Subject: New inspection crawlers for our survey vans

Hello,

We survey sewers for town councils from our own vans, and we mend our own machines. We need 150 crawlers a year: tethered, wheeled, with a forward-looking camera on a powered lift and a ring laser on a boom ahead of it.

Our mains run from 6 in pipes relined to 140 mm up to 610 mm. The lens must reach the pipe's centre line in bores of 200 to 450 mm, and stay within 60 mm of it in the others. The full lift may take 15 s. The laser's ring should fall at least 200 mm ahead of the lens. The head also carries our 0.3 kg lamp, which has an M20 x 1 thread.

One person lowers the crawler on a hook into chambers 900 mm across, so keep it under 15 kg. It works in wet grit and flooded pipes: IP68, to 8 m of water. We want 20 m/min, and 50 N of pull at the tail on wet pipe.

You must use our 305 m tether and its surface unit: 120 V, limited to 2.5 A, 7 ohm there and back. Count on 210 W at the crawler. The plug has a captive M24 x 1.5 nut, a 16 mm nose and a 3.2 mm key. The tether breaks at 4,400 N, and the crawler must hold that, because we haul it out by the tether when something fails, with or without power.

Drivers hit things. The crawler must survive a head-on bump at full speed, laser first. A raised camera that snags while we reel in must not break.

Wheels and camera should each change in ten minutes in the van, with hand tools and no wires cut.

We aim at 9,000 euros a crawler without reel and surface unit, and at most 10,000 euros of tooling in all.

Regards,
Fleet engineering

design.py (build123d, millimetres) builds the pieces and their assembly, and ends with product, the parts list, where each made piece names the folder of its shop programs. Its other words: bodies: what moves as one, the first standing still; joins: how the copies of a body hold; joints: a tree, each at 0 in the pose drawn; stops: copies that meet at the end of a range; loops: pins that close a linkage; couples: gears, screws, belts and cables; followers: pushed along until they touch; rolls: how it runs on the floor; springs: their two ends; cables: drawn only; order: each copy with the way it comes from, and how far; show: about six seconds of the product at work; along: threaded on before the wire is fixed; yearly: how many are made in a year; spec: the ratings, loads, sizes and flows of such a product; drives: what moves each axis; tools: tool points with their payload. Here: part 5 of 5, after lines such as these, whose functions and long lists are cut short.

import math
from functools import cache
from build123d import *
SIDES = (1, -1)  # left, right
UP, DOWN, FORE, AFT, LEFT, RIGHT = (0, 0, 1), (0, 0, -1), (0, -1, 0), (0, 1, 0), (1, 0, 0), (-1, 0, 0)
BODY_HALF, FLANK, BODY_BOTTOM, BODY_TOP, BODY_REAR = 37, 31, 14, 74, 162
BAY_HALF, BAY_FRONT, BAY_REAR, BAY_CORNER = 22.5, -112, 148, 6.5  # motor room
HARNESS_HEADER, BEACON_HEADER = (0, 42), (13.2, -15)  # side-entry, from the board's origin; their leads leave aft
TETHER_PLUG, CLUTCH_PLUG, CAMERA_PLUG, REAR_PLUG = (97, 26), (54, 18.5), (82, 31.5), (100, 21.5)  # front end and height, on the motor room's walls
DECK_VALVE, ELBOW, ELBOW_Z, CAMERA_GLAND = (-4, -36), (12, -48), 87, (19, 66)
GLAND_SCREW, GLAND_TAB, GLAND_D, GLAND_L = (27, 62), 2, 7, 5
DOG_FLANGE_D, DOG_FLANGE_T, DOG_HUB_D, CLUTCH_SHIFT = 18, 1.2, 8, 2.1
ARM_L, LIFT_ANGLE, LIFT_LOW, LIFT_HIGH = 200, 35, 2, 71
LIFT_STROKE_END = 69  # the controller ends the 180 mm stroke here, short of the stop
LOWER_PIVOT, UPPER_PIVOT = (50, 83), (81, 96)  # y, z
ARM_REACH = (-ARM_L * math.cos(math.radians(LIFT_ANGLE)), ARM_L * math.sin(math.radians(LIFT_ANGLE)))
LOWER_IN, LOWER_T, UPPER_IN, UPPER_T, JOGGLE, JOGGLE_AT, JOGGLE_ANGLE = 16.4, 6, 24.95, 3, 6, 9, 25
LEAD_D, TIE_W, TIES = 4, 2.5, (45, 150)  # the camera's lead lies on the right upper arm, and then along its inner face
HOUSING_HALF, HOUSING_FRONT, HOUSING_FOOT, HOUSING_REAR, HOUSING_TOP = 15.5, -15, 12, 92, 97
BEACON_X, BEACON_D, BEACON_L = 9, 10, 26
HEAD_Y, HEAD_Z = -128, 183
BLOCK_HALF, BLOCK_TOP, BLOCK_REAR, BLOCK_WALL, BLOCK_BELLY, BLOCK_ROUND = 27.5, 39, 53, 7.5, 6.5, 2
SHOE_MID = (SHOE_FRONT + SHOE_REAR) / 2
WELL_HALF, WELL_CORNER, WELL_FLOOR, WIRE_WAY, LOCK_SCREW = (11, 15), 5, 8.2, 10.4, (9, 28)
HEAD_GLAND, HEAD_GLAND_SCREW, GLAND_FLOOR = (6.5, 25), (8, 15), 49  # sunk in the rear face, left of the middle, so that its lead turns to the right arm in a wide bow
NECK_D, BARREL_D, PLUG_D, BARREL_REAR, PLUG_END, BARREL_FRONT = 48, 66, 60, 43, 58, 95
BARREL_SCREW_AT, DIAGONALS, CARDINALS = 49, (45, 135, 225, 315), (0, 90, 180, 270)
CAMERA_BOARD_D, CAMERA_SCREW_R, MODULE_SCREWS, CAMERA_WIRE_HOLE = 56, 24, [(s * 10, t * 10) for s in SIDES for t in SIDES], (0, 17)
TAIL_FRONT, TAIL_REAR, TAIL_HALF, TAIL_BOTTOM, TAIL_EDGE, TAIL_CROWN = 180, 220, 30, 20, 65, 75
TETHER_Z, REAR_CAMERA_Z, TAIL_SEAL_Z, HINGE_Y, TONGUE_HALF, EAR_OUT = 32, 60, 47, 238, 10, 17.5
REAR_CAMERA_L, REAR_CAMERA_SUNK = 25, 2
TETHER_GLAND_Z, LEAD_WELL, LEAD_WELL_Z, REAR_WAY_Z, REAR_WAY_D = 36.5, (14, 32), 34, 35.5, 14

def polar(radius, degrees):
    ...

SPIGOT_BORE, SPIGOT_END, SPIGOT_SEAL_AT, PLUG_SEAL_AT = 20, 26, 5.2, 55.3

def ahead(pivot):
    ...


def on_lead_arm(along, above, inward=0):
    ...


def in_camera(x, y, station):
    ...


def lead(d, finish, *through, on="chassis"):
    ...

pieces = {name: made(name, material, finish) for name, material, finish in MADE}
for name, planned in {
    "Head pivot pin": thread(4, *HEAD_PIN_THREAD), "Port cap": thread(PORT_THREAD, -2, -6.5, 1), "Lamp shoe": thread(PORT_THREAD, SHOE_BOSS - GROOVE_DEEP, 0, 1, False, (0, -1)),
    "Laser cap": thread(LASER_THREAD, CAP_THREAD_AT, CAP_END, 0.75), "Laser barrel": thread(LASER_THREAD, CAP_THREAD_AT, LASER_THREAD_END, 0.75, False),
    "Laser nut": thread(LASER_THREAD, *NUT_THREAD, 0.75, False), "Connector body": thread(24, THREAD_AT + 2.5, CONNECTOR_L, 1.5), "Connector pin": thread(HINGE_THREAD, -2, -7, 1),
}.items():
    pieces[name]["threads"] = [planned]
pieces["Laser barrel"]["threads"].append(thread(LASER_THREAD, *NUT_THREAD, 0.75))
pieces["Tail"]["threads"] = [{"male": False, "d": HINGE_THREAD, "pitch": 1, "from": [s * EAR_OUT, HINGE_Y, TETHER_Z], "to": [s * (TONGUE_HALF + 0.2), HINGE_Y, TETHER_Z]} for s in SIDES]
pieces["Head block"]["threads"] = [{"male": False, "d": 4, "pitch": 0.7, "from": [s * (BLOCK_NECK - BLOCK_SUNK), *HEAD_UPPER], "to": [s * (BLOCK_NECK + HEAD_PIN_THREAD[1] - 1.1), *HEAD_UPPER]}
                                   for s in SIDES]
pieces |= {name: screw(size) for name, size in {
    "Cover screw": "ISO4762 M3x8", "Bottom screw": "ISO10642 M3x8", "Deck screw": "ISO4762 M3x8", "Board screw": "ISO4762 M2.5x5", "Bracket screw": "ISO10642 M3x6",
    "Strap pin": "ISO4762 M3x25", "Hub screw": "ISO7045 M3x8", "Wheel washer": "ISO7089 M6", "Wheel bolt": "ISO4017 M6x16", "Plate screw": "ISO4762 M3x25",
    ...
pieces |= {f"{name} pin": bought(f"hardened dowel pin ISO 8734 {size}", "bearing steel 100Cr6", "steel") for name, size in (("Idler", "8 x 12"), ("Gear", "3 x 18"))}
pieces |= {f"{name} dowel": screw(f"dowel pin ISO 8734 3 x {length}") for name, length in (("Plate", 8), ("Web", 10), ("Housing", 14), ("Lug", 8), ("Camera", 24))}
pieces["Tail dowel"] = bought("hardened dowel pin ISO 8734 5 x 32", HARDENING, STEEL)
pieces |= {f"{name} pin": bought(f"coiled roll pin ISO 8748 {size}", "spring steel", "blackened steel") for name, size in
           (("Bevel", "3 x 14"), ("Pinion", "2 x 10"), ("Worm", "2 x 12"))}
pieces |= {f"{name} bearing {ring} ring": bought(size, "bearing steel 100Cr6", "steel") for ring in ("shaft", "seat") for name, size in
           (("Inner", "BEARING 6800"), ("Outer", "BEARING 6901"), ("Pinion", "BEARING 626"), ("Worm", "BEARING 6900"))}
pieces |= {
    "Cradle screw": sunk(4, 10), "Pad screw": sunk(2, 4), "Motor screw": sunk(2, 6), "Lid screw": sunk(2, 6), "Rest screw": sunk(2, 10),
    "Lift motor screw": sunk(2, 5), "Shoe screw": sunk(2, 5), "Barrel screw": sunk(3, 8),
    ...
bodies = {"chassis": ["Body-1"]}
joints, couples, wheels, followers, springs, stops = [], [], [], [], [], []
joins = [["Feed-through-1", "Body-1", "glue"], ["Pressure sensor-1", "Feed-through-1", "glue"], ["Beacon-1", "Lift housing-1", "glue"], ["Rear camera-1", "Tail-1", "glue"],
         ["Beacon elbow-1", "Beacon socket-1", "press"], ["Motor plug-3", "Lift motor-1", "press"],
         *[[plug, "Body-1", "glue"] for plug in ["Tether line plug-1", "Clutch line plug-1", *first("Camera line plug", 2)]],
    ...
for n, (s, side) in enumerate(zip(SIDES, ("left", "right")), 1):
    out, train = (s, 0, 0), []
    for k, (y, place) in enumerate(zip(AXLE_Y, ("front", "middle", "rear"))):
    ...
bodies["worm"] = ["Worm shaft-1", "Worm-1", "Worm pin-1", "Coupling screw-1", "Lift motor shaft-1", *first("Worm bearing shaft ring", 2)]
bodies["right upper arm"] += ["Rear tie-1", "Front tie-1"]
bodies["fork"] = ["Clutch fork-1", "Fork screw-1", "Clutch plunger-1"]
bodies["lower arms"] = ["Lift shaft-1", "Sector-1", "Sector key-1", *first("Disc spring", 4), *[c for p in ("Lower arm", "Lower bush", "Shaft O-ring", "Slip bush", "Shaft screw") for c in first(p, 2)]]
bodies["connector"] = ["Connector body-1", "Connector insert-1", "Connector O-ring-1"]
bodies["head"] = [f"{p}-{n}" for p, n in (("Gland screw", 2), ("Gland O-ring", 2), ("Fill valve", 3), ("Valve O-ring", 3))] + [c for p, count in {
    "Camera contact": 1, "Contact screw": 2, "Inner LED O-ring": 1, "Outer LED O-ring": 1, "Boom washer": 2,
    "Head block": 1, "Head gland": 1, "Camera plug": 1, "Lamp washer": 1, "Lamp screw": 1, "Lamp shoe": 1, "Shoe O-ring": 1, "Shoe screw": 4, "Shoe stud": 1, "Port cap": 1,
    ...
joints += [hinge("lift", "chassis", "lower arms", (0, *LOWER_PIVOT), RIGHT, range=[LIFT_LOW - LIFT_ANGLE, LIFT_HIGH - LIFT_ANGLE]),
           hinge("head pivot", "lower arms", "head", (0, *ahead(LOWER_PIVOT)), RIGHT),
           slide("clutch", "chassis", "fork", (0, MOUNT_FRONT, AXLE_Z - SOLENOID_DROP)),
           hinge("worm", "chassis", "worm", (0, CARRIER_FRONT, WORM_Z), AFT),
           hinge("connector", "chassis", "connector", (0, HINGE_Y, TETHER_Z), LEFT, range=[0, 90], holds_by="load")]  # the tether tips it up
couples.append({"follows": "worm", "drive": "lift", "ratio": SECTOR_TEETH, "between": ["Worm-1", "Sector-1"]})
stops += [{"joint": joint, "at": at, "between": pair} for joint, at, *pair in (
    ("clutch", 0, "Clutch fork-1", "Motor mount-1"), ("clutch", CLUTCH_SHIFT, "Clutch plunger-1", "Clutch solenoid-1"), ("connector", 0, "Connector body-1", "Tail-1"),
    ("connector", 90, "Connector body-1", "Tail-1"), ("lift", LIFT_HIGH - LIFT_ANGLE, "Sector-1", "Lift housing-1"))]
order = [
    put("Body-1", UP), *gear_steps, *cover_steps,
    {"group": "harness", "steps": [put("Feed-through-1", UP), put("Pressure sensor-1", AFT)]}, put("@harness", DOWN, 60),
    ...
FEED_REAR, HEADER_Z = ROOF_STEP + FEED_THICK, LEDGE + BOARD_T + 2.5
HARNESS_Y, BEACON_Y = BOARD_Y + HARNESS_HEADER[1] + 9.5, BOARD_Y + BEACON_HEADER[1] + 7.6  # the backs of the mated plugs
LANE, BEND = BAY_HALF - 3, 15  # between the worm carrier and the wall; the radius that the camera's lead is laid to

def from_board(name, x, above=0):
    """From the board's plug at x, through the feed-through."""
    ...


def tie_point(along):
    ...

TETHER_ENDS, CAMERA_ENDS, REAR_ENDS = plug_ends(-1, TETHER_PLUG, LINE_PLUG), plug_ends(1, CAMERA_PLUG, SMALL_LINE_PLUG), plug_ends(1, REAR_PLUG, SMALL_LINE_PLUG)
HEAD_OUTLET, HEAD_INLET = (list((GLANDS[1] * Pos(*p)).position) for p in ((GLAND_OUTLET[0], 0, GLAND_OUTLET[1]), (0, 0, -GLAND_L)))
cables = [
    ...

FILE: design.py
    lead(2, "black rubber", *from_board("cameras", 14, -1), ((LANE, 45, 49), (0, 1, -0.8)), ((LANE, CAMERA_PLUG[0], 23), (0, 1, -0.25)), (REAR_ENDS[0], AFT)),
    lead(2, "black rubber", ((0, TAIL_REAR - REAR_CAMERA_SUNK - REAR_CAMERA_L, REAR_CAMERA_Z), FORE), ((0, TAIL_FRONT, REAR_CAMERA_Z - 1.5), (0, -1, -0.35)),
         ((3, BODY_REAR, REAR_WAY_Z + 4), (0, -1, -0.4)), ((4.5, BAY_REAR, REAR_WAY_Z - 1), (0.35, -1, -0.35)), (REAR_ENDS[1], FORE)),
    lead(LEAD_D, "yellow plastic", ((*CAMERA_GLAND, BODY_TOP - 5), DOWN), ((LANE, CAMERA_GLAND[1] + BEND, BODY_TOP - 5 - BEND), AFT),
         ((LANE, CAMERA_ENDS[1][1] + 8, CAMERA_PLUG[1] + 2 * BEND), AFT), ((LANE, CAMERA_ENDS[1][1] + 8 + BEND, CAMERA_PLUG[1] + BEND), DOWN),
         ((LANE, CAMERA_ENDS[1][1] + 8, CAMERA_PLUG[1]), FORE), (CAMERA_ENDS[1], FORE)),
    # The camera's lead hangs free from the body's gland to the rear tie. From the front tie it bows in to the head's gland, close to the pivot, and clears the strap's front end
    lead(LEAD_D, "yellow plastic", ((*CAMERA_GLAND, BODY_TOP - GLAND_L), UP), ((*CAMERA_GLAND, BODY_TOP + 20), UP), ((CAMERA_GLAND[0] - BEND, CAMERA_GLAND[1] + 8, BODY_TOP + 22 + BEND), (-1, 0.3, 0)),
         tie_point(TIES[0]), ("right upper arm", on_lead_arm(100, 12.5, 3.5), (0, *ARM_REACH)), tie_point(TIES[1]),
         ("right upper arm", on_lead_arm(173, 7.5, 3.5), (0, -0.9, 0.4)), ("head", HEAD_OUTLET, LEFT)),
    lead(2.5, "yellow plastic", (HEAD_INLET, FORE), (in_camera(HEAD_GLAND[0], HEAD_GLAND[1], -SHOE_MID - 9), FORE), on="head"),
    lead(7, "yellow plastic", ((BEACON_X, HOUSING_FRONT, ELBOW_Z), FORE), ((ELBOW[0], ELBOW[1] + 6, ELBOW_Z), FORE)),
    # The beacon's inner lead is 115 long and lies in a loop over the board, so that it follows the deck as that is drawn out
    lead(1.6, "yellow plastic", ((*ELBOW, BODY_TOP), DOWN), ((7.5, -45.5, BODY_TOP - 5.2), (-1, 0.8, 0)), ((-3, -31, 71), (-1, 0.1, 0.1)), ((-12, -40, 72), FORE),
         ((-12, -62, 72), FORE), ((-5, -71, 72), LEFT), ((2, -64, 71.5), AFT), ((7.6, -58, 70.5), (1, 0, -0.2)), ((BEACON_HEADER[0], -64, 69.5), (0, -1, -0.1)),
         ((BEACON_HEADER[0], BEACON_Y, HEADER_Z), FORE)),
    # The spring contacts' lead passes the wire way with bare crimps, which then snap into the plug; that is mated in the open well
    lead(2, "grey plastic", (in_camera(0, 26, -SHOE_MID + 1), FORE), *[(in_camera(0, y, -21.7), DOWN) for y in (19.7, WIRE_WAY + 6.3)],
         *[(in_camera(0, WIRE_WAY, station), FORE) for station in (-15.4, 0)], on="head"),
    lead(2.5, "grey plastic", (in_camera(0, 0, SPIGOT_END + 1.5), FORE), (in_camera(0, -13.5, PLUG_END - 4.2), FORE), on="head"),
    lead(1.6, "red plastic", (in_camera(-14, 0, PLUG_END - 4.2), AFT), (in_camera(-1, CAMERA_WIRE_HOLE[1], PLUG_END - 2), FORE), (in_camera(-1, CAMERA_WIRE_HOLE[1], 70), FORE),
         (in_camera(10.5, 15, 86), (0.3, -1, -0.2)), (in_camera(*polar(17, DIAGONALS[0]), BARREL_FRONT - 3), FORE), on="head"),
    lead(1.6, "grey plastic", (in_camera(14, 0, PLUG_END - 4.2), AFT), (in_camera(1, CAMERA_WIRE_HOLE[1], PLUG_END - 2), FORE),
         (in_camera(1, CAMERA_WIRE_HOLE[1], 63), FORE), (in_camera(1, 13, 72), (0, -1, -1)), on="head"),
]

product = {
    "name": "Six-wheel sewer inspection crawler with camera lift and laser boom",
    "yearly": 150,
    "pieces": pieces, "bodies": bodies, "joins": joins, "joints": joints, "couples": couples, "cables": cables, "order": order,
    "loops": [{"between": [f"{side} upper arm", "head"], "at": [s * (UPPER_IN + UPPER_T / 2), *ahead(UPPER_PIVOT)], "axis": LEFT} for s, side in zip(SIDES, ("left", "right"))],
    "stops": stops, "followers": followers, "springs": springs,
    "rolls": {"along": FORE, "wheels": wheels},
    # Wheels: 45 mN m x 62 x 2 at 0.65; lift: 0.35 N m x 50 at 0.4, held by the self-locking worm
    "drives": [*[{"joint": f"{side} drive", "by": [f"Drive motor-{n}", f"Drive motor shaft-{n}"], "rated": 3.5, "peak": 5.2, "speed": 510} for n, side in enumerate(("left", "right"), 1)],
               {"joint": "lift", "by": ["Lift motor-1", "Lift motor shaft-1"], "rated": 7, "peak": 10, "speed": 6.5},
               {"joint": "clutch", "by": ["Clutch solenoid-1", "Clutch plunger-1"], "rated": 6, "peak": 6, "speed": 50}],
    "tools": [{"on": "Lamp shoe-1", "at": [0, HEAD_Y + SHOE_MID, HEAD_Z + BLOCK_TOP + 20], "payload_kg": 0.3}],
    "show": [{"move": {"lift": LIFT_LOW - LIFT_ANGLE}, "seconds": 1.2}, {"light": True, "seconds": 0.3}, {"move": {"roll": 350}, "seconds": 1.5},
             {"move": {"lift": LIFT_STROKE_END - LIFT_ANGLE}, "seconds": 1.6}, {"move": {"lift": 0, "roll": 0}, "seconds": 1.6},
             {"move": {"connector": 80, "clutch": CLUTCH_SHIFT}, "seconds": 0.5}, {"move": {"connector": 0, "clutch": 0}, "seconds": 0.5}],
    "spec": {"grams": 12800,
             "volts": 120, "watts": 210, "ip": 68,
             # the connector bears the tether's breaking load; both rooms are filled to 1 bar
             "loads": [{"on": "Connector body-1", "newtons": 4400, "way": AFT}, {"in": "Body-1", "bar": 1}]},
}
